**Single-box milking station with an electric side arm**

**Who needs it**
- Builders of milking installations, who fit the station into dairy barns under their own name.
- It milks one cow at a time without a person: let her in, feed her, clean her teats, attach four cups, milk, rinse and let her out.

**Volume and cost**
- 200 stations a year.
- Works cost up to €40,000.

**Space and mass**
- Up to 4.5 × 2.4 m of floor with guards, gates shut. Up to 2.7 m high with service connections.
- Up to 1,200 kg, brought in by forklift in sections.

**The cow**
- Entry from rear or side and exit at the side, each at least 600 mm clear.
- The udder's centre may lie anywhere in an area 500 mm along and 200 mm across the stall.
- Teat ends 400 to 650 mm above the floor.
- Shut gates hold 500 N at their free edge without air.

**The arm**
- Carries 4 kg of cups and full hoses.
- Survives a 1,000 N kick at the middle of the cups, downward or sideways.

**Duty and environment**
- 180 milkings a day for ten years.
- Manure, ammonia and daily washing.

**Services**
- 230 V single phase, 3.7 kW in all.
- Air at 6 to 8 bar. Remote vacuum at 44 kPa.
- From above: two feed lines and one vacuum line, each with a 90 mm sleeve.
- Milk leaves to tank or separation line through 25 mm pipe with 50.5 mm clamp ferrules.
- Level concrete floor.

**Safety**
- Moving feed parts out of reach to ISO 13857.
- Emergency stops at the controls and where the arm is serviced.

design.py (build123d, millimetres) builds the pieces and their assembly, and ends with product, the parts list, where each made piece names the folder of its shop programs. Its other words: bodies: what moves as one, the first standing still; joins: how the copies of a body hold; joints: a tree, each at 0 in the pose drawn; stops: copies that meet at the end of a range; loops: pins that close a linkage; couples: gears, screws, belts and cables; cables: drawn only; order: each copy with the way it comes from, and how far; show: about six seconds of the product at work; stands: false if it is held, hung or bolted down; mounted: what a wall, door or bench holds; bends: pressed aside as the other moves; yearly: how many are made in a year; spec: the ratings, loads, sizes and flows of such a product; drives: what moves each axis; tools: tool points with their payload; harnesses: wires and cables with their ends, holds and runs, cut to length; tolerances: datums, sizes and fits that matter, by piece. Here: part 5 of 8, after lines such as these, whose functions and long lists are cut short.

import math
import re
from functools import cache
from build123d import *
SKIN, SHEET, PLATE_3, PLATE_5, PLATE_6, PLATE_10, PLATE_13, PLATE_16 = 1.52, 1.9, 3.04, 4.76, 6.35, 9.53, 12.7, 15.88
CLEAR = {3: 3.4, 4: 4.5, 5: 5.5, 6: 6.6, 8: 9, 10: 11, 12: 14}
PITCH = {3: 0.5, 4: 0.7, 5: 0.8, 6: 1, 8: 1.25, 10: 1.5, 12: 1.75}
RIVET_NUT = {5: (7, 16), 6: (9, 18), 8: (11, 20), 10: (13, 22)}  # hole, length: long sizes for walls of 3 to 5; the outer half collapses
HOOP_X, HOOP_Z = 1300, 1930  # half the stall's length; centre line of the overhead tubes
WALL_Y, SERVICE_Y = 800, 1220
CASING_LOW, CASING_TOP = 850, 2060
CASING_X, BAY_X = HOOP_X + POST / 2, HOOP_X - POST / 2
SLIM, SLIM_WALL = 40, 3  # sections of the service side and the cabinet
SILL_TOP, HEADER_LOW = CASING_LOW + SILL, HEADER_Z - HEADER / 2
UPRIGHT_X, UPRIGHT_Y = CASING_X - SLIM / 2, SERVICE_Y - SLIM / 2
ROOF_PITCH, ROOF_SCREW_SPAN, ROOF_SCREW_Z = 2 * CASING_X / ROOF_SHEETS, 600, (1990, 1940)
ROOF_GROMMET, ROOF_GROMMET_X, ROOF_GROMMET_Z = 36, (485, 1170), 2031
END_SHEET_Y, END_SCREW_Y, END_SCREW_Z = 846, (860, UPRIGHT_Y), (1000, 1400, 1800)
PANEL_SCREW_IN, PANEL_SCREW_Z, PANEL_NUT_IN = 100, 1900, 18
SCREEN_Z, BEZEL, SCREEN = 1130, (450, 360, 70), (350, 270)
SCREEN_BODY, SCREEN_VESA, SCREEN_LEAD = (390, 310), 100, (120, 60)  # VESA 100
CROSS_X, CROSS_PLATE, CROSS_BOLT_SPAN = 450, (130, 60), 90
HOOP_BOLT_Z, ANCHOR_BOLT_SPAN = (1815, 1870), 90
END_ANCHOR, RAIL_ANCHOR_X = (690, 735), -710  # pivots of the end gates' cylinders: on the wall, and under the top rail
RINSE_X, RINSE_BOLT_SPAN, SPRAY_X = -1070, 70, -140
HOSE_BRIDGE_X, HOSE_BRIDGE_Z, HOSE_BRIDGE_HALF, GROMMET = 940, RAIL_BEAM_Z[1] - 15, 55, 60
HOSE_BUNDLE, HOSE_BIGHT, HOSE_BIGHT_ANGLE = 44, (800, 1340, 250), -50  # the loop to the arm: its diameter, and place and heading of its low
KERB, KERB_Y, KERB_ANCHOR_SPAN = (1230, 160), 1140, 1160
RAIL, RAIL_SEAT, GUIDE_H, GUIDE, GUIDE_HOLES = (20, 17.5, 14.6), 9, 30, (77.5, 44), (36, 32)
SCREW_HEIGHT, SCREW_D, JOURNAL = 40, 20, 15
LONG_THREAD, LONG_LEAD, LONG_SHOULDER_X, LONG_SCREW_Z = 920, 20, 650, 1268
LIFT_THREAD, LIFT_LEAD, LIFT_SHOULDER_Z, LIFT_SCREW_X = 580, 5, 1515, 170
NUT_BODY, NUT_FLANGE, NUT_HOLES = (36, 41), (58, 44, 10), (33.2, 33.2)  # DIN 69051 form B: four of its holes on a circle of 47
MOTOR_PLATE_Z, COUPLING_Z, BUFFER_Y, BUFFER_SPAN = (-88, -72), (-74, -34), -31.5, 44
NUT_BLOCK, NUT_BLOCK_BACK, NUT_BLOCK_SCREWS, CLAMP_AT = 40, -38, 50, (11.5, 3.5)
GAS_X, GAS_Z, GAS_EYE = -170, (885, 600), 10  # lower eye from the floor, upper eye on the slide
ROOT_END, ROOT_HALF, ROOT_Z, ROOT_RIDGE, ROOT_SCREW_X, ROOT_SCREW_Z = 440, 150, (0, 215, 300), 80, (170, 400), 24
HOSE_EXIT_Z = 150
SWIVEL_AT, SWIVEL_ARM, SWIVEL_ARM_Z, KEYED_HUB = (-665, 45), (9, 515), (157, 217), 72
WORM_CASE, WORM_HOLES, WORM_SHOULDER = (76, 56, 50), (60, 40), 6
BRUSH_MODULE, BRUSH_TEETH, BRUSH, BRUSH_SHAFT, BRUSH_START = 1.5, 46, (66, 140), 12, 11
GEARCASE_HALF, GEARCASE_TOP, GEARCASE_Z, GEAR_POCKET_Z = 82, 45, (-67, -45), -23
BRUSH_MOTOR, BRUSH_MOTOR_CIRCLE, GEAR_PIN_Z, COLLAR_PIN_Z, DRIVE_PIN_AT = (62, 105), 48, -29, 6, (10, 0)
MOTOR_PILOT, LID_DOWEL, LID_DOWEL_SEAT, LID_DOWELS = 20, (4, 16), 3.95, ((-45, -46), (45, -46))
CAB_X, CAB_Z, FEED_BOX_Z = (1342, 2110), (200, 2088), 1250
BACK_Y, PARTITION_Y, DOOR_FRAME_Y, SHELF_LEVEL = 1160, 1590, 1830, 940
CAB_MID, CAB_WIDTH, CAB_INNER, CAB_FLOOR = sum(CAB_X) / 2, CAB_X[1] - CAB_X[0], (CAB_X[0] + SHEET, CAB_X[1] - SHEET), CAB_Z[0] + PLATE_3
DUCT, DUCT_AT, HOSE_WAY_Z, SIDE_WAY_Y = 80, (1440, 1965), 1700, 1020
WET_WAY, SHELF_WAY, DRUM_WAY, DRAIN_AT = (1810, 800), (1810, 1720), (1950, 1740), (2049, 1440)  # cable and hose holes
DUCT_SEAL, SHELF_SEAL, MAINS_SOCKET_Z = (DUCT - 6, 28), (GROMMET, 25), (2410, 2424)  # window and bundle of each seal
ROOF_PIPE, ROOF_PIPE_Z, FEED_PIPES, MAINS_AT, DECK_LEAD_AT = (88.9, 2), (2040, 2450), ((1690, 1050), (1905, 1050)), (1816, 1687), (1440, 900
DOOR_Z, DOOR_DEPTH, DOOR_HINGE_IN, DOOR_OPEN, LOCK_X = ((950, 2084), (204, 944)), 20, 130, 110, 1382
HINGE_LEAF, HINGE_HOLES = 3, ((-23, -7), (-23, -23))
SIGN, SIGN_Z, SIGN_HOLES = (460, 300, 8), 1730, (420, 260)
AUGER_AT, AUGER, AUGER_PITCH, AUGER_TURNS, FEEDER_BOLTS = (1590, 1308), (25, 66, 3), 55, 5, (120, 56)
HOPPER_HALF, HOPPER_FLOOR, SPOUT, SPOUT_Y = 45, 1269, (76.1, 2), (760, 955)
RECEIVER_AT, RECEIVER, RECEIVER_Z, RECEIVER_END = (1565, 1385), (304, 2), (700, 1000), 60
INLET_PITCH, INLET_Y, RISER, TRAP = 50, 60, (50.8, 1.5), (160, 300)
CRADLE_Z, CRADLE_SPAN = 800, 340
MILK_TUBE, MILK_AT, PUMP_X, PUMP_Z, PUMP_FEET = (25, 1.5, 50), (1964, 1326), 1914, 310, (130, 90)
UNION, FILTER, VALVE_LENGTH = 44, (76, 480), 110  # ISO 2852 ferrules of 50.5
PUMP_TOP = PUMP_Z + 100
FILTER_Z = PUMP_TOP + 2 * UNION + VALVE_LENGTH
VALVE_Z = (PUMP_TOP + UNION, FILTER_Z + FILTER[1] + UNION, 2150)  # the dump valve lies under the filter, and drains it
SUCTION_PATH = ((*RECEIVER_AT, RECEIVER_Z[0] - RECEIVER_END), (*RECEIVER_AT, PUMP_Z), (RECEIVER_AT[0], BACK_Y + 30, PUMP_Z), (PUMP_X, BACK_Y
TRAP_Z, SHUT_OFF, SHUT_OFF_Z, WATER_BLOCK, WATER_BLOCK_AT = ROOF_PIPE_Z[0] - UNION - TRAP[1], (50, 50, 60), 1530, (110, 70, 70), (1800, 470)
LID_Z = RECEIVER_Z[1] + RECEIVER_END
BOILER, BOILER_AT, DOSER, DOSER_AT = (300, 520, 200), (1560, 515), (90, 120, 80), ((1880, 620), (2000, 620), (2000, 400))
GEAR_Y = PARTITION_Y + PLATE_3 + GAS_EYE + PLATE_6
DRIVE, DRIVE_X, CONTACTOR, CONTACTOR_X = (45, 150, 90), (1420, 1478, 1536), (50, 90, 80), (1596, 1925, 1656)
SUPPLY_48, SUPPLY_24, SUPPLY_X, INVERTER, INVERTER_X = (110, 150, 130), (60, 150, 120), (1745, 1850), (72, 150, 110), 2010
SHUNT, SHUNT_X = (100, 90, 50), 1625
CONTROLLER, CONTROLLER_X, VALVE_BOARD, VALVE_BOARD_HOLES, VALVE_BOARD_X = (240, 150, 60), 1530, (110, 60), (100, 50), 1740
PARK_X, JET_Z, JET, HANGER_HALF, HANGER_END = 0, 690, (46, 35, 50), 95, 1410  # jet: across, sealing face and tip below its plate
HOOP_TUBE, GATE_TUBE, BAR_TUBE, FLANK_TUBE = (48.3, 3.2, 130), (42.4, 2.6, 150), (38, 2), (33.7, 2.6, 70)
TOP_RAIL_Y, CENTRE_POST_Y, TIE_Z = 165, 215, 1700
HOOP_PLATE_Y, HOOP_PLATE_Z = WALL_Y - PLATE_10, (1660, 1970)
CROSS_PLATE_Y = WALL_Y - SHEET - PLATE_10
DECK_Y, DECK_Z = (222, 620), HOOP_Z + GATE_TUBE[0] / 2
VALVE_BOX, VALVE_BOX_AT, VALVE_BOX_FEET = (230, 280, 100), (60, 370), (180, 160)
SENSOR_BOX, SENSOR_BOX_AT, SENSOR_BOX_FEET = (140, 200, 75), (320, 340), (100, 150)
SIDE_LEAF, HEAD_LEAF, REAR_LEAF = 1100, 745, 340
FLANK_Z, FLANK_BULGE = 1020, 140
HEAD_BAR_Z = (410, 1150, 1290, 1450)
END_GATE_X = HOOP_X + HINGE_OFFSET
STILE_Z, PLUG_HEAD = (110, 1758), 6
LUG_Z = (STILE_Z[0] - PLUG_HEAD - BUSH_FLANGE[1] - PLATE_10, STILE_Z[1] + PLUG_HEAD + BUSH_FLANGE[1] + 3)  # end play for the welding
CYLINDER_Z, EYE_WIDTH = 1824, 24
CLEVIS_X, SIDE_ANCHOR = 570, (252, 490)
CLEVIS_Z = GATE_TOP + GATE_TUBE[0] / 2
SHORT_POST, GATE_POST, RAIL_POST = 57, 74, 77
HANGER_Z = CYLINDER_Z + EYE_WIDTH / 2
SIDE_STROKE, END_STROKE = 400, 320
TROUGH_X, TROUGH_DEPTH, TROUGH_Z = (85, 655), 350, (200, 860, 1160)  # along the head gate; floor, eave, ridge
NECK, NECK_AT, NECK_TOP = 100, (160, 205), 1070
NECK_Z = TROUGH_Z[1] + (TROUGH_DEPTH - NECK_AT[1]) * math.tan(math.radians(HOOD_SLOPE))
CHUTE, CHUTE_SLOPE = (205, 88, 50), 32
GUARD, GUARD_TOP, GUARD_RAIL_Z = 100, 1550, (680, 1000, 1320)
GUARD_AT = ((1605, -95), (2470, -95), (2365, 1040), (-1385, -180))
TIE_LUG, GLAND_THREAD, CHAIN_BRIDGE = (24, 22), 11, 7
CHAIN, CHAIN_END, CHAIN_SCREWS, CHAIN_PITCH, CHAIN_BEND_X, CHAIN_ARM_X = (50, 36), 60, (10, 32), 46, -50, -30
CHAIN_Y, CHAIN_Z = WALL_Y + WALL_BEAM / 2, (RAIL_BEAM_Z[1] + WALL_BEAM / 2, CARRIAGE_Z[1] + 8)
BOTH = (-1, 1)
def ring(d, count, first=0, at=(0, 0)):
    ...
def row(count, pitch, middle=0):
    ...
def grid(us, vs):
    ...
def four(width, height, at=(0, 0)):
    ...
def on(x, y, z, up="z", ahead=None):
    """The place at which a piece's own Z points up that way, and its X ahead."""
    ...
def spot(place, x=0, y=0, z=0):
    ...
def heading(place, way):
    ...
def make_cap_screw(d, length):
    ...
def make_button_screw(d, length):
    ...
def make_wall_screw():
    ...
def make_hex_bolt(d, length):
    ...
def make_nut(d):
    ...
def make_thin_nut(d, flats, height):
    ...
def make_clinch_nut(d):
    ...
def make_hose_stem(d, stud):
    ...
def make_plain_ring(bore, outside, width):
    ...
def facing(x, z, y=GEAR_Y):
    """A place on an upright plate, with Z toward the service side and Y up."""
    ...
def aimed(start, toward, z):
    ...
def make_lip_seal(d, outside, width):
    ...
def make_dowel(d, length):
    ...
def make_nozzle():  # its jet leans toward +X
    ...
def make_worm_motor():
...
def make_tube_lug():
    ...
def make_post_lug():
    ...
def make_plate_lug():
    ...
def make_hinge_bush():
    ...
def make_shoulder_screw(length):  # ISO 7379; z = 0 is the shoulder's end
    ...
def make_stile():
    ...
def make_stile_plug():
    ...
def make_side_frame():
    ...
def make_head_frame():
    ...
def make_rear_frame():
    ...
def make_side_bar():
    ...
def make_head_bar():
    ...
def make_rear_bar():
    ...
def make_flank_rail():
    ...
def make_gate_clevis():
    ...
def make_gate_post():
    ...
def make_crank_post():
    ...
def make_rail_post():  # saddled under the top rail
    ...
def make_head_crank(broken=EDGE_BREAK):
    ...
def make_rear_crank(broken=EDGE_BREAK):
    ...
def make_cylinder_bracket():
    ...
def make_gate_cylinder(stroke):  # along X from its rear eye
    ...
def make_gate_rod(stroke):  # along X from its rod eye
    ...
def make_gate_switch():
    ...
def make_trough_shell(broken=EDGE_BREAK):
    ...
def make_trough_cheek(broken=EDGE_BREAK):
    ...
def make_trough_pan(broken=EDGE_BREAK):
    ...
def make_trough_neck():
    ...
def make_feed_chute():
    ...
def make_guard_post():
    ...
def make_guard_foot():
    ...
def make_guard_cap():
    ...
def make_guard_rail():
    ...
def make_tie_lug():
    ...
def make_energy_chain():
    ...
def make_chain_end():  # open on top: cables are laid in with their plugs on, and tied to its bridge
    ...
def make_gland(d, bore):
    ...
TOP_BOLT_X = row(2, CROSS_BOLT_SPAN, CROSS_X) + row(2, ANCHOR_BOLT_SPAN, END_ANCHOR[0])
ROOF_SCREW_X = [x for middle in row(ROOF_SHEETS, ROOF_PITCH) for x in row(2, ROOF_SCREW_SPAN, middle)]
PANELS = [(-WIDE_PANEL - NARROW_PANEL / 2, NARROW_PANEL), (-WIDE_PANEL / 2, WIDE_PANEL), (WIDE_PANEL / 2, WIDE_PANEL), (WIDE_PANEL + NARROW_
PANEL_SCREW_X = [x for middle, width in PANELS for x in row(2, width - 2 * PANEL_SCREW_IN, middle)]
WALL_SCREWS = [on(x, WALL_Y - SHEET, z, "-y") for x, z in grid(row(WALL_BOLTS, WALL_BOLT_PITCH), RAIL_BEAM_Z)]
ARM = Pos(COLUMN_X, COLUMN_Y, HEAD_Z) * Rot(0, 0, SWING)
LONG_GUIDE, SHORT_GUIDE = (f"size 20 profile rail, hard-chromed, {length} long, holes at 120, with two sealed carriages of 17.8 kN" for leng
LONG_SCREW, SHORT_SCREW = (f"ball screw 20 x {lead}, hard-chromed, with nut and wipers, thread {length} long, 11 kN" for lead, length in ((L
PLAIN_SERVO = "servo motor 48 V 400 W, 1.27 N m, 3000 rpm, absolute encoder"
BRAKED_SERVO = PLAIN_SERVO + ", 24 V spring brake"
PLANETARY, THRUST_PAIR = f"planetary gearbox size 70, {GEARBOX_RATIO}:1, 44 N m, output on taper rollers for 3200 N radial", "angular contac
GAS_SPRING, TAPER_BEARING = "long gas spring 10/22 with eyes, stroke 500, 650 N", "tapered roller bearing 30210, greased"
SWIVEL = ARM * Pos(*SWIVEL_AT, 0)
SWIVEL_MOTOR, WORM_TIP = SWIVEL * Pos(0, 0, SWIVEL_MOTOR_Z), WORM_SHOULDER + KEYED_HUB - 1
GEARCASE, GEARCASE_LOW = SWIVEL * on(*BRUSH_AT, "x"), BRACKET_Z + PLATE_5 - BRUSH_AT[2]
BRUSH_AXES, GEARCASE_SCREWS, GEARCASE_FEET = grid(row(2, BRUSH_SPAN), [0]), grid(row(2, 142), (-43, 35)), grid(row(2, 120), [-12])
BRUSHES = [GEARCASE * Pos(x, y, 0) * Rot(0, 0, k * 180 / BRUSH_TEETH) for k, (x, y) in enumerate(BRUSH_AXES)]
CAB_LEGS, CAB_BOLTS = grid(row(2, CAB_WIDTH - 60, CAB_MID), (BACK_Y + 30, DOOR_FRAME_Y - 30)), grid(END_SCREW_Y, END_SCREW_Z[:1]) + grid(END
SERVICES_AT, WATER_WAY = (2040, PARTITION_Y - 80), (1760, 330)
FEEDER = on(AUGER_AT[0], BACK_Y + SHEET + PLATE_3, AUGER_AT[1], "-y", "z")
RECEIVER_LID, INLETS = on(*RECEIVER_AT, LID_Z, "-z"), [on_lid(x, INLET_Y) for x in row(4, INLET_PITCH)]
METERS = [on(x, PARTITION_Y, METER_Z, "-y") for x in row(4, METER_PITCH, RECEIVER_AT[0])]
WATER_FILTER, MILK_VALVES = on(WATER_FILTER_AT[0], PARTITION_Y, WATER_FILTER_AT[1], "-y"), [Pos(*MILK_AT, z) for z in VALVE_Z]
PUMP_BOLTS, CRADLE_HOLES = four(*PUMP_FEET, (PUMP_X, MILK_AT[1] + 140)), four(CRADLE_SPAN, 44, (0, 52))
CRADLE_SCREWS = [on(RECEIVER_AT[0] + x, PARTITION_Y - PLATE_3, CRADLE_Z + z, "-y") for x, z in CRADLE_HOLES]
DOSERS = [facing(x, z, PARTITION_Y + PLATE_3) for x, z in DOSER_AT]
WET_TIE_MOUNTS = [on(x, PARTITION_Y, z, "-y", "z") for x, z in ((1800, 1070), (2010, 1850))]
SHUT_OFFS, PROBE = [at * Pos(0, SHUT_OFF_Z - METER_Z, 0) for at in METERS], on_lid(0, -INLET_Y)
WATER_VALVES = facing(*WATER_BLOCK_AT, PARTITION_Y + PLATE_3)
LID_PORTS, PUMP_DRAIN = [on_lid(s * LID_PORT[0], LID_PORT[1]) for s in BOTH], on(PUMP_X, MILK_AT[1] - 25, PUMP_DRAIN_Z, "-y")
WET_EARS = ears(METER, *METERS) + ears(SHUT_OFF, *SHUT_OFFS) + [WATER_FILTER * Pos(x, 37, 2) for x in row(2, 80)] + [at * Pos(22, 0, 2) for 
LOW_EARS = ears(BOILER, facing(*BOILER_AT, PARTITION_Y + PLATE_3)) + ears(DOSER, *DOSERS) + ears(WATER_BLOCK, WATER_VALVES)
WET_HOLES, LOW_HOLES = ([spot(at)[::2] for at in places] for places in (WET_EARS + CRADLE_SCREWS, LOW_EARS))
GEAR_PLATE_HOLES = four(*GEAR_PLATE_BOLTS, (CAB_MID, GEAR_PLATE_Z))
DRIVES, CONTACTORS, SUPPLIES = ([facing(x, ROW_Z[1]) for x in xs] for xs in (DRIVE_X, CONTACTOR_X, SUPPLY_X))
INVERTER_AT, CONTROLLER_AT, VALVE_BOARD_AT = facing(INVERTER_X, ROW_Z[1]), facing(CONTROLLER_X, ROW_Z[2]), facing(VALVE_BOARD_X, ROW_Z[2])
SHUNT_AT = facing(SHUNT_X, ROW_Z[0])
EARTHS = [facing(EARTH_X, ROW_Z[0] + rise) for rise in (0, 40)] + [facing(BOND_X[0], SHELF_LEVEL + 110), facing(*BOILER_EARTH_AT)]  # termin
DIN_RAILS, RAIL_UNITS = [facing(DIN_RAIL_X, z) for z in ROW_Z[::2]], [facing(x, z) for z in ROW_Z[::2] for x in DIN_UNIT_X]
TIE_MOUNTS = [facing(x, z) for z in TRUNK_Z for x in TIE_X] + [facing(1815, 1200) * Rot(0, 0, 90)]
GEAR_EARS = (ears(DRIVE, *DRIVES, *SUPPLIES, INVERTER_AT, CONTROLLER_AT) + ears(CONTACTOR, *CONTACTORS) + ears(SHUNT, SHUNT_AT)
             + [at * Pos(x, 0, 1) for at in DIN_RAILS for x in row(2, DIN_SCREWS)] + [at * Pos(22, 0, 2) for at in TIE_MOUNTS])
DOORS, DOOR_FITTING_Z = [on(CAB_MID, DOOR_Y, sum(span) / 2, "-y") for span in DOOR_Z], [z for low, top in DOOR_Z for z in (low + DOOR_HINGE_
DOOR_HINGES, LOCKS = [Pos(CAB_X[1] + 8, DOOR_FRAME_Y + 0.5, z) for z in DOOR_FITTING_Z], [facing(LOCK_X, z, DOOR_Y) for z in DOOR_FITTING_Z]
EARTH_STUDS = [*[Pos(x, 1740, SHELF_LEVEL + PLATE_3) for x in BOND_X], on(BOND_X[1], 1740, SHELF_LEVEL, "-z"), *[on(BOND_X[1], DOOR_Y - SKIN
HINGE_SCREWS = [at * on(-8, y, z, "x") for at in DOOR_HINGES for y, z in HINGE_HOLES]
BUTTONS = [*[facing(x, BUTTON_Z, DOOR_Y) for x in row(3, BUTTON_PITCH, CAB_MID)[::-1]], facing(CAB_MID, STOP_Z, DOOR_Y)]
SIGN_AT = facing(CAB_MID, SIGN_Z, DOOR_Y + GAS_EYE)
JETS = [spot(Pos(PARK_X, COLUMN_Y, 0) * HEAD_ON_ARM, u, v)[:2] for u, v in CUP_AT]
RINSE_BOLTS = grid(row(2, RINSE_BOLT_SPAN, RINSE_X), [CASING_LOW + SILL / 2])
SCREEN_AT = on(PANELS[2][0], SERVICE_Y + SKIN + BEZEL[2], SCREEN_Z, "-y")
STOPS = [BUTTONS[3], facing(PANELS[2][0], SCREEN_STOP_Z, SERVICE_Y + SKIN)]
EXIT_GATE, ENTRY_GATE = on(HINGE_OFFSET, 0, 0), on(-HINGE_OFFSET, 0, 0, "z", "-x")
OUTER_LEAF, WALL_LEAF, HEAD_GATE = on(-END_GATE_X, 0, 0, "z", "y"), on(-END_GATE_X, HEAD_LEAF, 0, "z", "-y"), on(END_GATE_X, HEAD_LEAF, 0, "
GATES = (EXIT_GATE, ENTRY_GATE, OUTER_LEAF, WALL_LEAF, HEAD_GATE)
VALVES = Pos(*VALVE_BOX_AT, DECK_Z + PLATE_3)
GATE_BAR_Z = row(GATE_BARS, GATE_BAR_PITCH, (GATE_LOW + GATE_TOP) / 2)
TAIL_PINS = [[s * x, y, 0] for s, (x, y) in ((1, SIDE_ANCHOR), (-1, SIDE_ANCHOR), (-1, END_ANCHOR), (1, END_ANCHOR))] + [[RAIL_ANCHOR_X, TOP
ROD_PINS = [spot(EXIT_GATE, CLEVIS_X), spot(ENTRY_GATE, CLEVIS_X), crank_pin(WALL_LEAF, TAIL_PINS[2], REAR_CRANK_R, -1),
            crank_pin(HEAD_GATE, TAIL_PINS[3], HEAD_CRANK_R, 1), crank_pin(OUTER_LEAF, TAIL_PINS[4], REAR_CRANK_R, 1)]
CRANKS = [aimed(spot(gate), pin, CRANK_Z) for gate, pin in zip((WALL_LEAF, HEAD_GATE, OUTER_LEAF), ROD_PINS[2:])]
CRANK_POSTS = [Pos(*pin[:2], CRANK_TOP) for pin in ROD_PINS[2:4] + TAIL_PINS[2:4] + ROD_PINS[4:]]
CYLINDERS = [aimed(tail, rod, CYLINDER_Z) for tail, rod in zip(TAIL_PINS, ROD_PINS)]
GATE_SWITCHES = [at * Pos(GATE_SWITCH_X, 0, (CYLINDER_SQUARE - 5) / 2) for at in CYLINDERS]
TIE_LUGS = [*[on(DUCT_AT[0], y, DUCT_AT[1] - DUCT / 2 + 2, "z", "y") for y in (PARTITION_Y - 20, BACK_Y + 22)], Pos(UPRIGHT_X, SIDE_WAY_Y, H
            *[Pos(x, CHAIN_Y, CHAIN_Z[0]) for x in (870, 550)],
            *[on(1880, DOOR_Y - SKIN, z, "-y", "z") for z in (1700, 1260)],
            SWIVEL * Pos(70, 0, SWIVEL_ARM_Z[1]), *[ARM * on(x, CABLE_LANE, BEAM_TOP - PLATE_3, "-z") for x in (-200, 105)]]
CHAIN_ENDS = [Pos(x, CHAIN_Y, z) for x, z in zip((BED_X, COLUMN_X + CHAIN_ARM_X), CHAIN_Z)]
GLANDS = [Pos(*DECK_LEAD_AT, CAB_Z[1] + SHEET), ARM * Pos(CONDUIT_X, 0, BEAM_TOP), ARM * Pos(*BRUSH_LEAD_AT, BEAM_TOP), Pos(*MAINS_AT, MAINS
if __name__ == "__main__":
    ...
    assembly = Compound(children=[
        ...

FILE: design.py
        FEEDER * Pos(0, 0, WORM_SHOULDER) * make_keyed_hub(),  # Keyed hub-1
        *[at * Pos(0, 0, WORM_TIP) * make_hub_washer() for at in (SWIVEL_MOTOR, FEEDER * Pos(0, 0, 1))],  # Hub washer
        *[at * Pos(0, 0, WORM_TIP + PLATE_3) * make_button_screw(6, 16) for at in (SWIVEL_MOTOR, FEEDER * Pos(0, 0, 1))],  # Hub screw
        SWIVEL * Pos(0, 0, sum(SWIVEL_ARM_Z) / 2) * make_swivel_arm(),  # Swivel arm-1
        SWIVEL * make_brush_bracket(),  # Brush bracket-1
        SWIVEL * make_bracket_gusset(),  # Bracket gusset-1
        GEARCASE * make_brush_block(),  # Brush block-1
        GEARCASE * make_brush_lid(),  # Brush lid-1
        *[GEARCASE * Pos(x, y, GEARCASE_Z[1] - 6) * make_dowel(*LID_DOWEL) for x, y in LID_DOWELS],  # Lid dowel
        *[GEARCASE * on(x, y, GEARCASE_Z[0], "-z") * make_cap_screw(5, 35) for x, y in GEARCASE_SCREWS],  # Gearcase screw
        *[GEARCASE * on(x, GEARCASE_LOW - PLATE_5, z, "-y") * make_button_screw(6, 20) for x, z in GEARCASE_FEET],  # Gearcase foot screw
        *[at * Pos(0, 0, z) * make_plain_ring(BRUSH_SHAFT, 17.1, 8) for at in BRUSHES for z in (GEAR_POCKET_Z, GEARCASE_Z[1] - 8)],  # Brush inner
        *[at * Pos(0, 0, z) * make_plain_ring(17.7, 28, 8) for at in BRUSHES for z in (GEAR_POCKET_Z, GEARCASE_Z[1] - 8)],  # Brush outer
        *[at * on(0, 0, 0, "-z") * make_lip_seal(BRUSH_SHAFT, 22, 7) for at in BRUSHES],  # Brush seal
        *[at * make_brush_shaft() for at in BRUSHES],  # Brush shaft
        *[at * Pos(0, 0, GEARCASE_Z[1]) * make_brush_gear() for at in BRUSHES],  # Brush gear
        *[at * make_brush_collar() for at in BRUSHES],  # Brush collar
        *[at * Pos(*DRIVE_PIN_AT, 2) * make_dowel(3, 16) for at in BRUSHES],  # Drive pin
        *[at * on(0, -12, z, "y") * make_dowel(3, 24) for at in BRUSHES for z in (GEAR_PIN_Z, COLLAR_PIN_Z)],  # Brush pin
        *[at * Pos(0, 0, BRUSH_START) * make_brush() for at in BRUSHES],  # Brush
        *[at * Pos(0, 0, BRUSH_START + BRUSH[1]) * make_brush_cap() for at in BRUSHES],  # Brush cap
        *[at * Pos(0, 0, BRUSH_START + BRUSH[1] + 7) * make_plain_ring(6.4, 18, 1.6) for at in BRUSHES],  # Cap washer
        *[at * Pos(0, 0, BRUSH_START + BRUSH[1] + 8.6) * make_button_screw(6, 20) for at in BRUSHES],  # Brush screw
        BRUSHES[0] * Pos(0, 0, GEARCASE_Z[0]) * make_brush_motor(),  # Brush motor-1
        BRUSHES[0] * make_brush_motor_shaft(),  # Brush motor shaft-1
        *[BRUSHES[0] * Pos(x, y, GEARCASE_Z[1] - 8) * make_cap_screw(4, 20) for x, y in ring(BRUSH_MOTOR_CIRCLE, 4, 45)],  # Brush motor screw
        BRUSHES[0] * Pos(0, 0, GEARCASE_Z[0] - BRUSH_MOTOR[1]) * make_motor_cap(),  # Motor cap-1
        Pos(0, 0, CAB_Z[0]) * make_cabinet_floor(),  # Cabinet floor-1
        *[Pos(x, y, 0) * make_cabinet_leg() for x, y in CAB_LEGS],  # Cabinet leg
        *[Pos(x, y, 0) * make_leg_foot() for x, y in CAB_LEGS],  # Leg foot
        Pos(CAB_X[0], 0, 0) * make_inner_side(),  # Inner side-1
        *[on(CASING_X, y, z, "x") * make_plain_ring(CLEAR[6], 24, CAB_X[0] - CASING_X) for y, z in CAB_BOLTS],  # Cabinet shim
        *[on(CAB_INNER[0], y, z, "x") * make_button_screw(6, 20) for y, z in CAB_BOLTS],  # Cabinet screw
        Pos(CAB_INNER[1], 0, 0) * make_outer_side(),  # Outer side-1
        Pos(0, BACK_Y, 0) * make_cabinet_back(),  # Cabinet back-1
        Pos(0, PARTITION_Y, 0) * make_partition(),  # Partition-1
        *[on(x, PARTITION_Y + PLATE_3, z, "y") * make_clinch_nut(5) for x, z in WET_HOLES],  # Wet bay nut
        *[on(x, PARTITION_Y, z, "-y") * make_clinch_nut(5) for x, z in LOW_HOLES],  # Wash bay nut
        *[on(x, PARTITION_Y, z, "-y") * make_clinch_nut(6) for x, z in GEAR_PLATE_HOLES],  # Plate nut
        Pos(DUCT_AT[0], 0, DUCT_AT[1]) * make_cable_duct(),  # Cable duct-1
        Pos(0, 0, SHELF_LEVEL) * make_cabinet_shelf(),  # Cabinet shelf-1
        on(WET_WAY[0], PARTITION_Y, WET_WAY[1], "y") * make_grommet(),  # Grommet-1
        on(WATER_WAY[0], PARTITION_Y, WATER_WAY[1], "y") * make_grommet(),  # Grommet-2
        on(*DRUM_WAY, CAB_FLOOR, "-z") * make_grommet(),  # Grommet-3
        ARM * on(ROOT_END, 0, HOSE_EXIT_Z, "x") * make_grommet(HOSE_BUNDLE),  # Bundle grommet-1
        on(HOSE_BRIDGE_X, SIDE_WAY_Y, HOSE_BRIDGE_Z + PLATE_3, "-z") * make_grommet(HOSE_BUNDLE),  # Bundle grommet-2
        *[on(DUCT_AT[0], PARTITION_Y, DUCT_AT[1], "y", way) * make_entry_seal(*DUCT_SEAL) for way in ("-x", "x")],  # Duct seal
        *[on(*SHELF_WAY, SHELF_LEVEL, "z", way) * make_entry_seal(*SHELF_SEAL) for way in ("-x", "x")],  # Shelf seal
        Pos(0, DOOR_FRAME_Y - PLATE_3, 0) * make_door_frame(),  # Door frame-1
        Pos(0, 0, CAB_Z[1]) * make_cabinet_roof(),  # Cabinet roof-1
        *[Pos(x, y, 0) * make_roof_pipe() for x, y in (*FEED_PIPES, RECEIVER_AT)],  # Roof pipe
        Pos(*MAINS_AT, 0) * make_mains_pipe(),  # Mains pipe-1
        Pos(*MAINS_AT, MAINS_SOCKET_Z[0]) * make_plain_ring(25, GATE_TUBE[0], MAINS_SOCKET_Z[1] - MAINS_SOCKET_Z[0]),  # Mains socket-1
        GLANDS[3] * make_gland(25, 13.2),  # Mains gland-1
        Pos(0, 0, 0) * make_feed_box(),  # Feed box-1
        Pos(AUGER_AT[0], 0, 0) * make_hopper_wall(),  # Hopper wall-1
        Pos(AUGER_AT[0], 0, 0) * make_hopper_slope(),  # Hopper slope-1
        Pos(AUGER_AT[0], 0, AUGER_AT[1]) * make_feed_spout(),  # Feed spout-1
        Pos(AUGER_AT[0], SPOUT_Y[0], AUGER_AT[1]) * make_spout_guard(),  # Spout guard-1
        FEEDER * make_feeder_flange(),  # Feeder flange-1
        *[on(x, BACK_Y, z, "-y") * make_clinch_nut(5) for x, z in four(*FEEDER_BOLTS, AUGER_AT)],  # Feeder nut
        *[FEEDER * Pos(x, y, PLATE_3) * make_button_screw(5, 10) for x, y in four(*WORM_HOLES)],  # Feeder screw
        *[FEEDER * on(x, y, 0, "-z") * make_button_screw(5, 10) for y, x in four(*FEEDER_BOLTS)],  # Feeder screw
        FEEDER * make_worm_motor(),  # Feed motor-1
        FEEDER * make_worm_shaft(),  # Feed shaft-1
        FEEDER * Pos(0, 0, WORM_SHOULDER + 2) * make_auger(),  # Auger-1
        Pos(*RECEIVER_AT, 0) * make_receiver_body(),  # Receiver body-1
        on(*RECEIVER_AT, RECEIVER_Z[0] - RECEIVER_END) * make_receiver_bottom(),  # Receiver bottom-1
        RECEIVER_LID * make_receiver_top(),  # Receiver top-1
        PROBE * make_level_probe(),  # Level probe-1
        LID_PORTS[0] * make_spray_head(),  # Spray head-1
        LID_PORTS[1] * make_vacuum_sensor(),  # Vacuum sensor-1
        Pos(*RECEIVER_AT, RECEIVER_Z[1] - UNION) * make_union(*RECEIVER),  # Lid union-1
        Pos(*RECEIVER_AT, LID_Z) * make_union(*RISER),  # Riser union-1
        Pos(0, 0, 0) * make_riser(),  # Riser-1
        Pos(*RECEIVER_AT, TRAP_Z) * make_trap(),  # Trap-1
        Pos(RECEIVER_AT[0], 0, CRADLE_Z) * make_cradle(),  # Cradle-1
        Pos(0, 0, 0) * make_suction_pipe(),  # Suction pipe-1
        Pos(0, 0, 0) * make_milk_pump(),  # Milk pump-1
        PUMP_DRAIN * make_drain_valve(),  # Drain valve-1
        Pos(*DRAIN_AT, CAB_FLOOR) * make_tundish(),  # Tundish-1
        Pos(0, 0, 0) * make_drain_pipe(),  # Drain pipe-1
        *[on(x, y, CAB_Z[0], "-z") * make_hex_bolt(8, 16) for x, y in PUMP_BOLTS],  # Pump screw
        *[Pos(*MILK_AT, z) * make_union(*MILK_TUBE[:2]) for z in (PUMP_TOP, FILTER_Z + FILTER[1], VALVE_Z[2] + VALVE_LENGTH, VALVE_Z[1] + VALVE_LENGTH)],  # Union
        on(*SUCTION_PATH[-1], "y") * make_union(*MILK_TUBE[:2]),  # Union-5
        *[Pos(*MILK_AT, z - UNION) * make_union(*MILK_TUBE[:2]) for z in (FILTER_Z, VALVE_Z[2])],  # Union
        MILK_VALVES[2] * on(0, 55, VALVE_LENGTH / 2, "y") * make_union(*MILK_TUBE[:2]),  # Union-8
        Pos(*RECEIVER_AT, ROOF_PIPE_Z[0] - UNION) * make_union(*ROOF_PIPE),  # Vacuum union-1
        Pos(*MILK_AT, FILTER_Z) * make_milk_filter(),  # Milk filter-1
        *[at * make_milk_valve() for at in MILK_VALVES],  # Milk valve
        Pos(*MILK_AT, 0) * make_delivery_pipe(),  # Delivery pipe-1
        Pos(*MILK_AT, CAB_Z[1]) * make_grommet(MILK_TUBE[0], SHEET),  # Pipe grommet-1
        *[at * make_quarter_meter() for at in METERS],  # Quarter meter
        *[at * make_shut_off_valve() for at in SHUT_OFFS],  # Shut-off valve
        WATER_FILTER * make_water_filter(),  # Water filter-1
        facing(*BOILER_AT, PARTITION_Y + PLATE_3) * wall_unit(BOILER, 0),  # Boiler-1
        *[at * make_dosing_pump() for at in DOSERS[:2]],  # Dosing pump
        DOSERS[2] * make_spray_pump(),  # Spray pump-1
        WATER_VALVES * wall_unit(WATER_BLOCK, 0),  # Water valves-1
        Pos(0, GEAR_Y - PLATE_6, 0) * make_mounting_plate(),  # Mounting plate-1
        *[on(x, GEAR_Y, z, "y") * make_cap_screw(6, 25) for x, z in GEAR_PLATE_HOLES],  # Plate screw
        *[at * make_button_screw(5, 8) for at in WET_EARS],  # Unit screw
        *[at * make_button_screw(5, 8) for at in CRADLE_SCREWS],  # Unit screw
        *[at * make_button_screw(5, 8) for at in LOW_EARS],  # Unit screw
        *[at * make_button_screw(5, 8) for at in GEAR_EARS],  # Gear screw
        *[at * wall_unit(DRIVE, 4) for at in DRIVES],  # Servo drive
        *[at * wall_unit(CONTACTOR, 0) for at in CONTACTORS],  # Contactor
        SUPPLIES[0] * wall_unit(SUPPLY_48, 11),  # Drive supply-1
        SUPPLIES[1] * wall_unit(SUPPLY_24, 5),  # Control supply-1
        SHUNT_AT * wall_unit(SHUNT, 10),  # Shunt regulator-1
        INVERTER_AT * wall_unit(INVERTER, 6),  # Inverter-1
        CONTROLLER_AT * wall_unit(CONTROLLER, 24),  # Controller-1
        *[at * make_mounting_rail() for at in DIN_RAILS],  # Mounting rail
        RAIL_UNITS[0] * rail_unit(85, 50),  # Mains terminals-1
        RAIL_UNITS[1] * rail_unit(36, 72),  # Main switch-1
        RAIL_UNITS[2] * rail_unit(85, 50),  # Fuse block-1
        RAIL_UNITS[3] * rail_unit(45, 100),  # Safety relay-1
        *[at * Pos(0, 0, 0.7) * make_cap_screw(6, 12) for at in EARTHS],  # Earth screw
        *[at * make_plain_ring(6.4, 11, 0.7) for at in EARTHS],  # Earth washer
        *[at * make_earth_stud() for at in EARTH_STUDS],  # Earth stud
        *[at * make_tie_mount() for at in TIE_MOUNTS + WET_TIE_MOUNTS],  # Tie mount
        VALVE_BOARD_AT * Pos(0, 0, 6) * make_valve_board(),  # Valve board-1
        DOORS[0] * make_upper_door(),  # Upper door-1
        DOORS[1] * make_lower_door(),  # Lower door-1
        DOORS[0] * make_door_seal(*DOOR_Z[0]),  # Upper seal-1
        DOORS[1] * make_door_seal(*DOOR_Z[1]),  # Lower seal-1
        *[at * make_hinge_half(-1) for at in DOOR_HINGES],  # Hinge foot
        *[at * make_hinge_half(1) for at in DOOR_HINGES],  # Hinge cap
        *[at * Pos(0, 0, HINGE_LEAF) * make_button_screw(5, 8) for at in HINGE_SCREWS],  # Hinge screw
        *[at * on(0, 0, -SHEET, "-z") * make_clinch_nut(5) for at in HINGE_SCREWS],  # Hinge nut
        *[at * make_lock() for at in LOCKS],  # Lock
        *[at * make_lock_cam() for at in LOCKS],  # Lock cam
        BUTTONS[0] * make_button(),  # White button-1
        BUTTONS[1] * make_button(),  # Black button-1
        BUTTONS[2] * make_button(),  # Blue button-1
        *[at * make_stop_button() for at in STOPS],  # Stop button
        *[at * make_stop_collar() for at in STOPS],  # Stop collar
        *[at * on(0, 0, -SKIN, "-z") * make_thin_nut(22, 27, 5) for at in LOCKS + BUTTONS + STOPS[1:]],  # Panel ring
        SIGN_AT * make_sign(),  # Sign-1
        SIGN_AT * Pos(0, SIGN[1] / 2, 0) * make_sign_lamp(),  # Sign lamp-1
        *[SIGN_AT * Pos(x, y, SIGN[2]) * make_plain_ring(6.4, 18, 1.6) for x, y in four(*SIGN_HOLES)],  # Sign washer
        *[SIGN_AT * Pos(x, y, SIGN[2] + 1.6) * make_button_screw(6, 30) for x, y in four(*SIGN_HOLES)],  # Sign screw
        *[SIGN_AT * on(x, y, -GAS_EYE - SKIN, "-z") * make_nut(6) for x, y in four(*SIGN_HOLES)],  # Sign nut
        Pos(0, 0, 0) * make_rinse_hanger(),  # Rinse hanger-1
        *[on(x, SERVICE_Y + PLATE_5, z, "y") * make_hex_bolt(6, 20) for x, z in RINSE_BOLTS],  # Hanger bolt
        *[on(x, y, JET_Z, "-z") * make_rinse_jet() for x, y in JETS],  # Rinse jet
        *[Pos(x, y, JET_Z + PLATE_5) * make_hose_stem(10, 25) for x, y in JETS],  # Jet stem
        on(SPRAY_X, UPRIGHT_Y, CASING_LOW, "-z") * make_nozzle(),  # Brush nozzle-1
        *[Pos(x, KERB_Y, 0) * make_kerb_plate() for x in row(2, KERB[0] + 4)],  # Kerb plate
        *[Pos(0, WALL_Y - SHEET / 2, 0) * Rot(0, 0, turn) * make_wall_sheet() for turn in (180, 0)],  # Wall sheet
        *[at * make_wall_screw() for at in WALL_SCREWS],  # Wall screw
        Pos(-ROOF_PITCH, 0, 0) * make_rear_roof_sheet(),  # Rear roof sheet-1
        Pos(0, 0, 0) * make_roof_sheet(),  # Roof sheet-1
        Pos(ROOF_PITCH, 0, 0) * make_front_roof_sheet(),  # Front roof sheet-1
        *[on(s * x, WALL_Y - SKIN, ROOF_GROMMET_Z, "-y") * make_roof_grommet() for s in BOTH for x in ROOF_GROMMET_X],  # Roof grommet
        *[on(x, WALL_Y - SKIN, ROOF_SCREW_Z[0], "-y") * make_button_screw(6, 20) for x in ROOF_SCREW_X],  # Roof screw
        *[on(x, SERVICE_Y + SKIN, ROOF_SCREW_Z[1], "y") * make_button_screw(6, 20) for x in ROOF_SCREW_X],  # Roof screw
        Pos(-CASING_X, 0, 0) * make_end_sheet(),  # End sheet-1
        *[on(-CASING_X - SKIN, y, z, "-x") * make_button_screw(6, 20) for y, z in grid(END_SCREW_Y, END_SCREW_Z)],  # End screw
        *[Pos(PANELS[k][0], SERVICE_Y, SILL_TOP) * make_narrow_panel() for k in (0, 3)],  # Narrow panel
        Pos(PANELS[1][0], SERVICE_Y, SILL_TOP) * make_wide_panel(),  # Wide panel-1
        Pos(PANELS[2][0], SERVICE_Y, SILL_TOP) * make_screen_panel(),  # Screen panel-1
        *[Pos(x, SERVICE_Y - PANEL_NUT_IN, SILL_TOP + SKIN) * make_clinch_nut(6) for x in PANEL_SCREW_X],  # Panel nut
        *[on(x, SERVICE_Y - PANEL_NUT_IN, SILL_TOP - SLIM_WALL, "-z") * make_cap_screw(6, 12) for x in PANEL_SCREW_X],  # Sill screw
        *[on(x, SERVICE_Y + SKIN, PANEL_SCREW_Z, "y") * make_button_screw(6, 20) for x in PANEL_SCREW_X],  # Panel screw
        SCREEN_AT * make_screen_bezel(),  # Screen bezel-1
        SCREEN_AT * make_touch_screen(),  # Touch screen-1
        *[SCREEN_AT * Pos(x, y, BEZEL[2] + SKIN) * make_cap_screw(4, 8) for x, y in four(SCREEN_VESA, SCREEN_VESA)],  # Screen screw
        *[Pos(s * HOOP_X, 0, 0) * make_hoop() for s in BOTH],  # Hoop
        Pos(0, 0, 0) * make_centre_post(),  # Centre post-1
        on(0, CENTRE_POST_Y, HOOP_Z, "y") * make_post_cap(),  # Post cap-1
        *[Pos(x, 0, 0) * make_stall_foot() for x in row(3, HOOP_X)],  # Stall foot
        *[on(x, TOP_RAIL_Y, HOOP_Z, "y") * make_top_rail() for x in (-HOOP_X, 0)],  # Top rail
        *[on(s * HOOP_X, 0, TIE_Z, "z", "y") * make_hoop_tie() for s in BOTH],  # Hoop tie

        *[on(s * CROSS_X, TOP_RAIL_Y, HOOP_Z, "x", "y") * make_cross_tube() for s in BOTH],  # Cross tube
        on(0, SIDE_ANCHOR[1], HOOP_Z, "y") * make_anchor_bar(),  # Anchor bar-1
        *[Pos(s * HOOP_X, HOOP_PLATE_Y, 0) * make_hoop_plate() for s in BOTH],  # Hoop plate
        *[on(s * HOOP_X, HOOP_PLATE_Y, z, "-y") * make_hex_bolt(10, 35) for s in BOTH for z in HOOP_BOLT_Z],  # Hoop bolt
        *[on(s * CROSS_X, CROSS_PLATE_Y, HOOP_Z, "y") * make_cross_plate() for s in BOTH],  # Cross plate
        *[on(s * x, CROSS_PLATE_Y, HOOP_Z, "-y") * make_hex_bolt(8, 30) for s in BOTH for x in TOP_BOLT_X],  # Top bolt
        Pos(0, 0, DECK_Z) * make_deck(),  # Deck-1
        VALVES * make_valve_box(),  # Gate valves-1
        Pos(*SENSOR_BOX_AT, DECK_Z + PLATE_3) * lidded_box(SENSOR_BOX, SENSOR_BOX_FEET),  # Cow sensor-1
        *[on(x, y, DECK_Z, "-z") * make_button_screw(5, 10) for x, y in four(*VALVE_BOX_FEET, VALVE_BOX_AT) + four(*SENSOR_BOX_FEET, SENSOR_BOX_AT)],  # Deck screw
        *[at * Pos(0, 0, z) * make_tube_lug() for at in (EXIT_GATE, ENTRY_GATE, OUTER_LEAF * Rot(0, 0, 90)) for z in LUG_Z],  # Tube lug
        *[Pos(-END_GATE_X, HEAD_LEAF, z) * make_post_lug() for z in LUG_Z],  # Post lug
        on(END_GATE_X, HEAD_LEAF, LUG_Z[0] + PLATE_10, "-z", "-x") * make_post_lug(),  # Post lug-3
        Pos(END_GATE_X, HEAD_LEAF, LUG_Z[1]) * make_plate_lug(),  # Plate lug-1
        *[at * place * make_hinge_bush() for at in GATES for place in (on(0, 0, LUG_Z[0] + PLATE_10, "-z"), Pos(0, 0, LUG_Z[1]))],  # Hinge bush
        *[at * on(0, 0, STILE_Z[0] - PLUG_HEAD, "-z") * make_shoulder_screw(16) for at in GATES],  # Hinge pin
        *[at * Pos(0, 0, STILE_Z[1] + PLUG_HEAD) * make_shoulder_screw(16) for at in GATES],  # Hinge pin
        *[at * make_stile() for at in GATES],  # Stile
        *[at * place * make_stile_plug() for at in GATES for place in (on(0, 0, STILE_Z[0], "-z"), Pos(0, 0, STILE_Z[1]))],  # Stile plug
        *[at * make_side_frame() for at in (EXIT_GATE, ENTRY_GATE)],  # Side frame
        HEAD_GATE * make_head_frame(),  # Head frame-1
        *[at * make_rear_frame() for at in (OUTER_LEAF, WALL_LEAF)],  # Rear frame
        *[at * Pos(0, 0, z) * make_side_bar() for at in (EXIT_GATE, ENTRY_GATE) for z in GATE_BAR_Z],  # Side bar
        *[HEAD_GATE * Pos(0, 0, z) * make_head_bar() for z in HEAD_BAR_Z],  # Head bar
        *[at * Pos(0, 0, z) * make_rear_bar() for at in (OUTER_LEAF, WALL_LEAF) for z in GATE_BAR_Z],  # Rear bar
        ENTRY_GATE * Pos(0, 0, FLANK_Z) * make_flank_rail(),  # Flank rail-1
        *[at * Pos(CLEVIS_X, 0, CLEVIS_Z) * make_gate_clevis() for at in (EXIT_GATE, ENTRY_GATE)],  # Gate clevis
        *[at * Pos(CLEVIS_X, 0, CLEVIS_Z + PLATE_6) * make_gate_post() for at in (EXIT_GATE, ENTRY_GATE)],  # Gate post
        *[on(s * SIDE_ANCHOR[0], SIDE_ANCHOR[1], HOOP_Z - SLIM / 2, "-z") * make_gate_post() for s in (1, -1)],  # Gate post
        *[at * make_crank_post() for at in CRANK_POSTS],  # Crank post
        on(RAIL_ANCHOR_X, TOP_RAIL_Y, HANGER_Z + RAIL_POST, "-z") * make_rail_post(),  # Rail post-1
        CRANKS[1] * make_head_crank(),  # Head crank-1
        *[at * make_rear_crank() for at in CRANKS[::2]],  # Rear crank
        *[Pos(s * END_ANCHOR[0], WALL_Y - SHEET, HOOP_Z) * make_cylinder_bracket() for s in BOTH],  # Cylinder bracket
        *[at * make_gate_cylinder(SIDE_STROKE) for at in CYLINDERS[:2]],  # Side cylinder
        *[aimed(rod, tail, CYLINDER_Z) * make_gate_rod(SIDE_STROKE) for rod, tail in zip(ROD_PINS[:2], TAIL_PINS[:2])],  # Side rod
        *[at * make_gate_cylinder(END_STROKE) for at in CYLINDERS[2:]],  # End cylinder
        *[aimed(rod, tail, CYLINDER_Z) * make_gate_rod(END_STROKE) for rod, tail in zip(ROD_PINS[2:], TAIL_PINS[2:])],  # End rod
        *[at * make_gate_switch() for at in GATE_SWITCHES],  # Gate switch
        *[on(*pin[:2], HANGER_Z, "-z") * make_shoulder_screw(25) for pin in TAIL_PINS[:2]],  # Eye pin
        *[at * Pos(0, 0, SHORT_POST) * make_shoulder_screw(25) for at in CRANK_POSTS],  # Eye pin
        on(RAIL_ANCHOR_X, TOP_RAIL_Y, HANGER_Z, "-z") * make_shoulder_screw(25),  # Eye pin-8
        *[Pos(*pin[:2], CLEVIS_Z + PLATE_6 + GATE_POST) * make_shoulder_screw(40) for pin in ROD_PINS[:2]],  # Clevis pin
        HEAD_GATE * make_trough_shell(),  # Trough shell-1
        *[HEAD_GATE * Pos(x, 0, 0) * make_trough_cheek() for x in (TROUGH_X[0] - SHEET, TROUGH_X[1])],  # Trough cheek
        HEAD_GATE * make_trough_pan(),  # Trough pan-1
        HEAD_GATE * Pos(*NECK_AT, NECK_Z) * make_trough_neck(),  # Trough neck-1
        HEAD_GATE * Pos(NECK_AT[0] - NECK / 2 + 2, NECK_AT[1], NECK_TOP) * Rot(0, CHUTE_SLOPE, 0) * make_feed_chute(),  # Feed chute-1
        *[Pos(x, y, 0) * Rot(0, 0, 180 * (k % 2)) * make_guard_post() for k, (x, y) in enumerate(GUARD_AT)],  # Guard post
        *[Pos(x, y, 0) * make_guard_foot() for x, y in GUARD_AT],  # Guard foot
        *[Pos(x, y, GUARD_TOP) * make_guard_cap() for x, y in GUARD_AT],  # Guard cap
        *[Pos(*GUARD_AT[0], z) * make_guard_rail() for z in GUARD_RAIL_Z],  # Guard rail
        *[at * make_tie_lug() for at in TIE_LUGS],  # Tie lug
        Pos(0, CHAIN_Y, sum(CHAIN_Z) / 2 + CHAIN[1] / 2) * make_energy_chain(),  # Energy chain-1
        *[at * make_chain_end() for at in CHAIN_ENDS],  # Chain end
        *[CHAIN_ENDS[0] * Pos(x, 0, 3) * make_button_screw(5, 16) for x in CHAIN_SCREWS],  # Chain screw
        *[CHAIN_ENDS[1] * Pos(x, 0, 3) * make_button_screw(5, 10) for x in CHAIN_SCREWS],  # Chain arm screw
        *[at * make_gland(32, 21.4) for at in GLANDS[:2]],  # Conduit gland
        *[at * on(0, 0, -t, "-z") * make_thin_nut(32, 41, 6) for at, t in zip(GLANDS, (SHEET, PLATE_3))],  # Conduit nut
        GLANDS[2] * make_gland(16, 5.8),  # Lead gland-1
        GLANDS[2] * on(0, 0, -PLATE_3, "-z") * make_thin_nut(16, 22, 5),  # Lead nut-1
    ])


STAINLESS, DAIRY_STEEL, MILD_STEEL, GEAR_STEEL = "stainless steel 304", "stainless steel 316", "mild steel S235", "steel C45"
ALUMINIUM, ACETAL, DUPLEX = "aluminium 6061-T6", "acetal (POM)", "stainless steel 2205"


def made(folder, material=STAINLESS, finish="stainless steel", **more):
    return {"folder": folder, "material": material, "finish": finish, **more}


def bought(name, material=None, finish=None, grams=None, threads=None, **more):
    entry = {"bought": name, "material": material, "finish": finish or material or "stainless steel", "grams": grams, "threads": threads, **more}
    return {key: value for key, value in entry.items() if value}


def threads(axis, a, b, d, spots=((0, 0),), male=False, pitch=None):
    k = "xyz".index(axis)
    return [{"male": male, "d": d, "pitch": pitch or PITCH[d], "from": [*s[:k], a, *s[k:]], "to": [*s[:k], b, *s[k:]]} for s in spots]


def rivet_nut(d, grams):
    length = RIVET_NUT[d][1]
    return f"knurled flush rivet nut M{d}, grip 3 to 5, A2", STAINLESS, None, grams, threads("z", -length / 2, -length, d)


def copies(text):
    """ "Gate bar 1-5, Stile 2, Deck" as names of copies; a name without a number stands for all of them."""
    names = []
    for item in text.split(", "):
        name, first, last = re.fullmatch(r"(.*?)(?: (\d+)(?:-(\d+))?)?", item).groups()
        names += [item] if item[0] == "@" else [f"{name}-{k}" for k in range(int(first or 1), int(last or first or PARTS[name][0]) + 1)]
    return names


def each_to_each(how, these, those):
    return [[a, b, how] for a in copies(these) for b in copies(those)]


def shared_out(how, these, those):
    """Joins these to those in turn, an equal number to each."""
    many, few = copies(these), copies(those)
    return [[a, few[k * len(few) // len(many)], how] for k, a in enumerate(many)]


def put(text, way=None, travel=80, place=Location()):
    return {"put": copies(text), **({"from": heading(place, way), "travel": travel} if way else {})}


def led(text, *moves, place=Location()):
    """A step whose way in has several straight moves, listed from its place outward."""
    return {"put": copies(text), "path": [[round(v * length, 3) for v in heading(place, way)] for way, length in moves]}


def group(name, *steps):
    return {"group": name, "steps": list(steps)}


def members(*steps):
    return [name for step in steps for name in (members(*step["steps"]) if "steps" in step else step["put"]) if name[0] != "@"]


def joint(name, kind, base, place, way="z", span=None, **more):
    """A joint that moves the body of the same name."""
    return {"name": name, "type": kind, "on": base, "moves": name, "at": spot(place), "axis": heading(place, way), **({"range": list(span)} if span else {}), **more}


def clamp_threads(*levels):
    return threads("y", -0.75, -12, 4, grid(CLAMP_AT[:1], levels))


def way_point(body, place, point, way):
    return [body, spot(place, *point), heading(place, way)]

PANEL_THREAD = threads("z", 0, -16, 22, male=True, pitch=1.5)
ENERGY_CHAIN = "one-piece band energy chain 50 x 36, radius 115, 18 links slit outside to press cables in, with both end brackets"


def end(copy, by, place, point, way="z", **more):
    return {"on": copies(copy)[0], "by": by, "at": spot(place, *point), "out": heading(place, way), "row": heading(place, "y" if "x" in way else "x"), **more}


def tied(copy, place, point, way):
    return {"tie": copies(copy)[0], "at": spot(place, *point), "along": heading(place, way)}


def stuck(copy, place, point, way):
    return {"by": "tape", "on": copies(copy)[0], "at": spot(place, *point), "along": heading(place, way)}


def gripped(copy, place):
    return {"by": copies(copy)[0], "at": spot(place, z=12), "along": heading(place, "z")}


def on_lug(k, bundle):
    return tied(f"Tie lug {k}", TIE_LUGS[k - 1], (0, 0, TIE_LUG[1] + bundle / 2), "x")


def harness(name, after, ends, runs, holds=None, wires=(), cables=()):
    """Puts the free lengths into the runs, and gives each wire the next free pin of its ends."""
    lengths, used = iter(FREE_LENGTHS.get(name, ())), dict.fromkeys(ends, 0)

    def measured(run):
        if isinstance(run, dict):
            return {**run, "via": measured(run["via"])}
        return [item for stop in run[:-1] for item in ((stop, next(lengths, 0)) if isinstance(stop, str) else (list(stop),))] + [run[-1]]

    def pin(at):
        if at in used:
            used[at] += 1
        return f"{at}.{used[at]}" if at in used else at

    return {"name": name, "after": copies(after)[0], "ends": ends, "holds": holds or {},
            "runs": [measured({"via": run, "cover": "ties"} if isinstance(run, list) and not {run[0], run[-1]} & set(ends) else run) for run in runs],
            "wires": [[net, pin(a), pin(b), *rest] for net, a, b, *rest in wires],
            "cables": [{**kind, "from": a, "to": b} for kind, a, b in cables]}


def lead(name, after, kind, start, finish, *points):
    return harness(name, after, {"a": start, "b": finish}, [["a", *points, "b"]], cables=[(kind, "a", "b")])


def hose(d, finish, *through):
    return {"d": d, "finish": finish, "through": list(through)}


def fixed(*points):
    return [way_point("frame", Location(), point[:3], point[3]) for point in points]


def to_casing(lane):
    """The way of a hose from the wash bay, up the wet bay and out of the cabinet's back."""
    return fixed((WATER_WAY[0] + 8, PARTITION_Y, WATER_WAY[1] - lane, "-y"), (1780 + lane, 1260, 520, "z"), (1780 + lane, 1260, 1500, "z"), (DUCT_AT[0] + 40, BACK_Y, HOSE_WAY_Z - 35 - lane, "-y"))


def along_sill(lane):
    return fixed((CASING_X, SIDE_WAY_Y + 60, HOSE_WAY_Z - 30 - lane, "-x"), (1260 + lane, RINSE_LINE[0], 1100, "-z"), (1040, RINSE_LINE[0], RINSE_LINE[1] - lane, "-x"))


# Parts list: how many, and what
PARTS = {
    "Main post": (2, made("main_post")),
    "Main foot": (2, made("main_foot")),
    "Rail beam": (2, made("rail_beam")),
    "Low beam": (1, made("low_beam")),
    "Top beam": (1, made("top_beam")),
    "Rail bed": (2, made("rail_bed")),
    "Outrigger": (4, made("outrigger")),
    "Upright": (2, made("upright")),
    "Sill": (1, made("sill")),
    "Header": (1, made("header")),
    "Hose bridge": (1, made("hose_bridge")),
    "Wall nut": (29, bought(*rivet_nut(8, 6.4))),
    "Cover nut": (32, bought(*rivet_nut(6, 4.5))),
    "Hoop nut": (4, bought(*rivet_nut(10, 8.5))),
    "Chain nut": (2, bought(*rivet_nut(5, 2.1))),
    "Shim": (28, bought("self-adhesive slotted peel shim 24 x 24 x 2 in layers of 0.05, stainless", STAINLESS, None, 7.5)),
    "Carriage rail": (2, bought(LONG_GUIDE, "bearing steel", "ground steel", 2740)),
    "Carriage guide": (4, bought(LONG_GUIDE, "bearing steel", "ground steel", 300, threads("z", GUIDE_H, GUIDE_H - 6, 5, four(*GUIDE_HOLES)))),
    "Lift rail": (2, bought(SHORT_GUIDE, "bearing steel", "ground steel", 1860)),
    "Lift guide": (4, bought(SHORT_GUIDE, "bearing steel", "ground steel", 300, threads("z", GUIDE_H, GUIDE_H - 6, 5, four(*GUIDE_HOLES)))),
    "Rail screw": (36, bought("ISO4762 M5x16")),
    "Guide screw": (32, bought("ISO4762 M5x16")),
    "Screw base": (2, made("screw_base")),
    "Carriage screw": (1, bought(LONG_SCREW, "bearing steel", "bright steel", 2200, threads("z", -18, -30, JOURNAL, male=True, pitch=1) + threads("z", 0, LONG_THREAD, SCREW_D, male=True, pitch=LONG_LEAD))),
    "Carriage nut": (1, bought(LONG_SCREW, "bearing steel", "grey steel", 365, threads("z", -NUT_FLANGE[2], NUT_BODY[1], SCREW_D, pitch=LONG_LEAD))),
    "Lift screw": (1, bought(SHORT_SCREW, "bearing steel", "bright steel", 1400, threads("z", -18, -30, JOURNAL, male=True, pitch=1) + threads("z", 0, LIFT_THREAD, SCREW_D, male=True, pitch=LIFT_LEAD))),
    "Lift nut": (1, bought(SHORT_SCREW, "bearing steel", "grey steel", 365, threads("z", -NUT_FLANGE[2], NUT_BODY[1], SCREW_D, pitch=LIFT_LEAD))),
    "Nut screw": (8, bought("ISO4762 M6x20")),
    "Bearing block": (4, made("bearing_block", ALUMINIUM, "anodised aluminium")),
    "Motor plate": (2, made("motor_plate", ALUMINIUM, "anodised aluminium")),
    "Block screw": (12, bought("ISO4762 M6x30")),
    "Thrust inner": (2, bought(THRUST_PAIR, "bearing steel", "ground steel", 22)),
    "Thrust outer": (2, bought(THRUST_PAIR, "bearing steel", "ground steel", 42)),
    "Tail inner": (2, bought("BEARING 6002")),
    "Tail outer": (2, bought("BEARING 6002")),
    "Bearing cap": (2, made("bearing_cap")),
    "Cap screw": (8, bought("ISO4762 M4x12")),
    "Screw lock nut": (2, bought("self-locking bearing nut KMK 2, M15 x 1", "steel", "blackened steel", 18, threads("z", 0, 9, JOURNAL, pitch=1))),
    "Coupling": (2, bought("clamping jaw coupling 34 x 40, bores 12 and 14", "aluminium", "anodised aluminium", 75, clamp_threads(COUPLING_Z[0] + 6, COUPLING_Z[1] - 6))),
    "Clamp screw": (5, bought("ISO4762 M4x12")),
    "Buffer": (8, bought("polyurethane end buffer 15 x 30, 90 Shore A, with M4 stud", "polyurethane rubber", "black rubber", 9, threads("z", 0, -8, 4, male=True))),
    "Servo": (2, bought(PLAIN_SERVO, "aluminium and steel", "black paint", 1050)),
    "Servo shaft": (2, bought(PLAIN_SERVO, "steel", "bright steel", 300)),
    "Lift servo": (1, bought(BRAKED_SERVO, "aluminium and steel", "black paint", 1500)),
    "Lift servo shaft": (1, bought(BRAKED_SERVO, "steel", "bright steel", 330)),
    "Servo screw": (12, bought("ISO4762 M5x20")),
    "Carriage plate": (1, made("carriage_plate", ALUMINIUM, "anodised aluminium")),
    "Nut block": (1, made("nut_block", ALUMINIUM, "anodised aluminium")),
    "Nut block screw": (2, bought("ISO4762 M8x30")),
    "Chain arm": (1, made("chain_arm")),
    "Chain arm nut": (2, bought("CLINCH M5")),
    "Loop arm": (1, made("loop_arm")),
    "Arm screw": (4, bought("ISO4762 M6x16")),
    "Lift plate": (1, made("lift_plate", ALUMINIUM, "anodised aluminium")),
    "Lift nut block": (1, made("lift_nut_block", ALUMINIUM, "anodised aluminium")),
    "Lift nut screw": (4, bought("ISO4762 M8x40")),
    "Gas spring": (1, bought(GAS_SPRING, "steel", "black paint", 620)),
    "Gas spring rod": (1, bought(GAS_SPRING, "steel", "chrome", 350)),
    "Spacer": (10, made("spacer")),
    "Lower eye screw": (1, bought("ISO4762 M8x35")),
    "Upper eye screw": (1, bought("ISO4762 M8x45")),
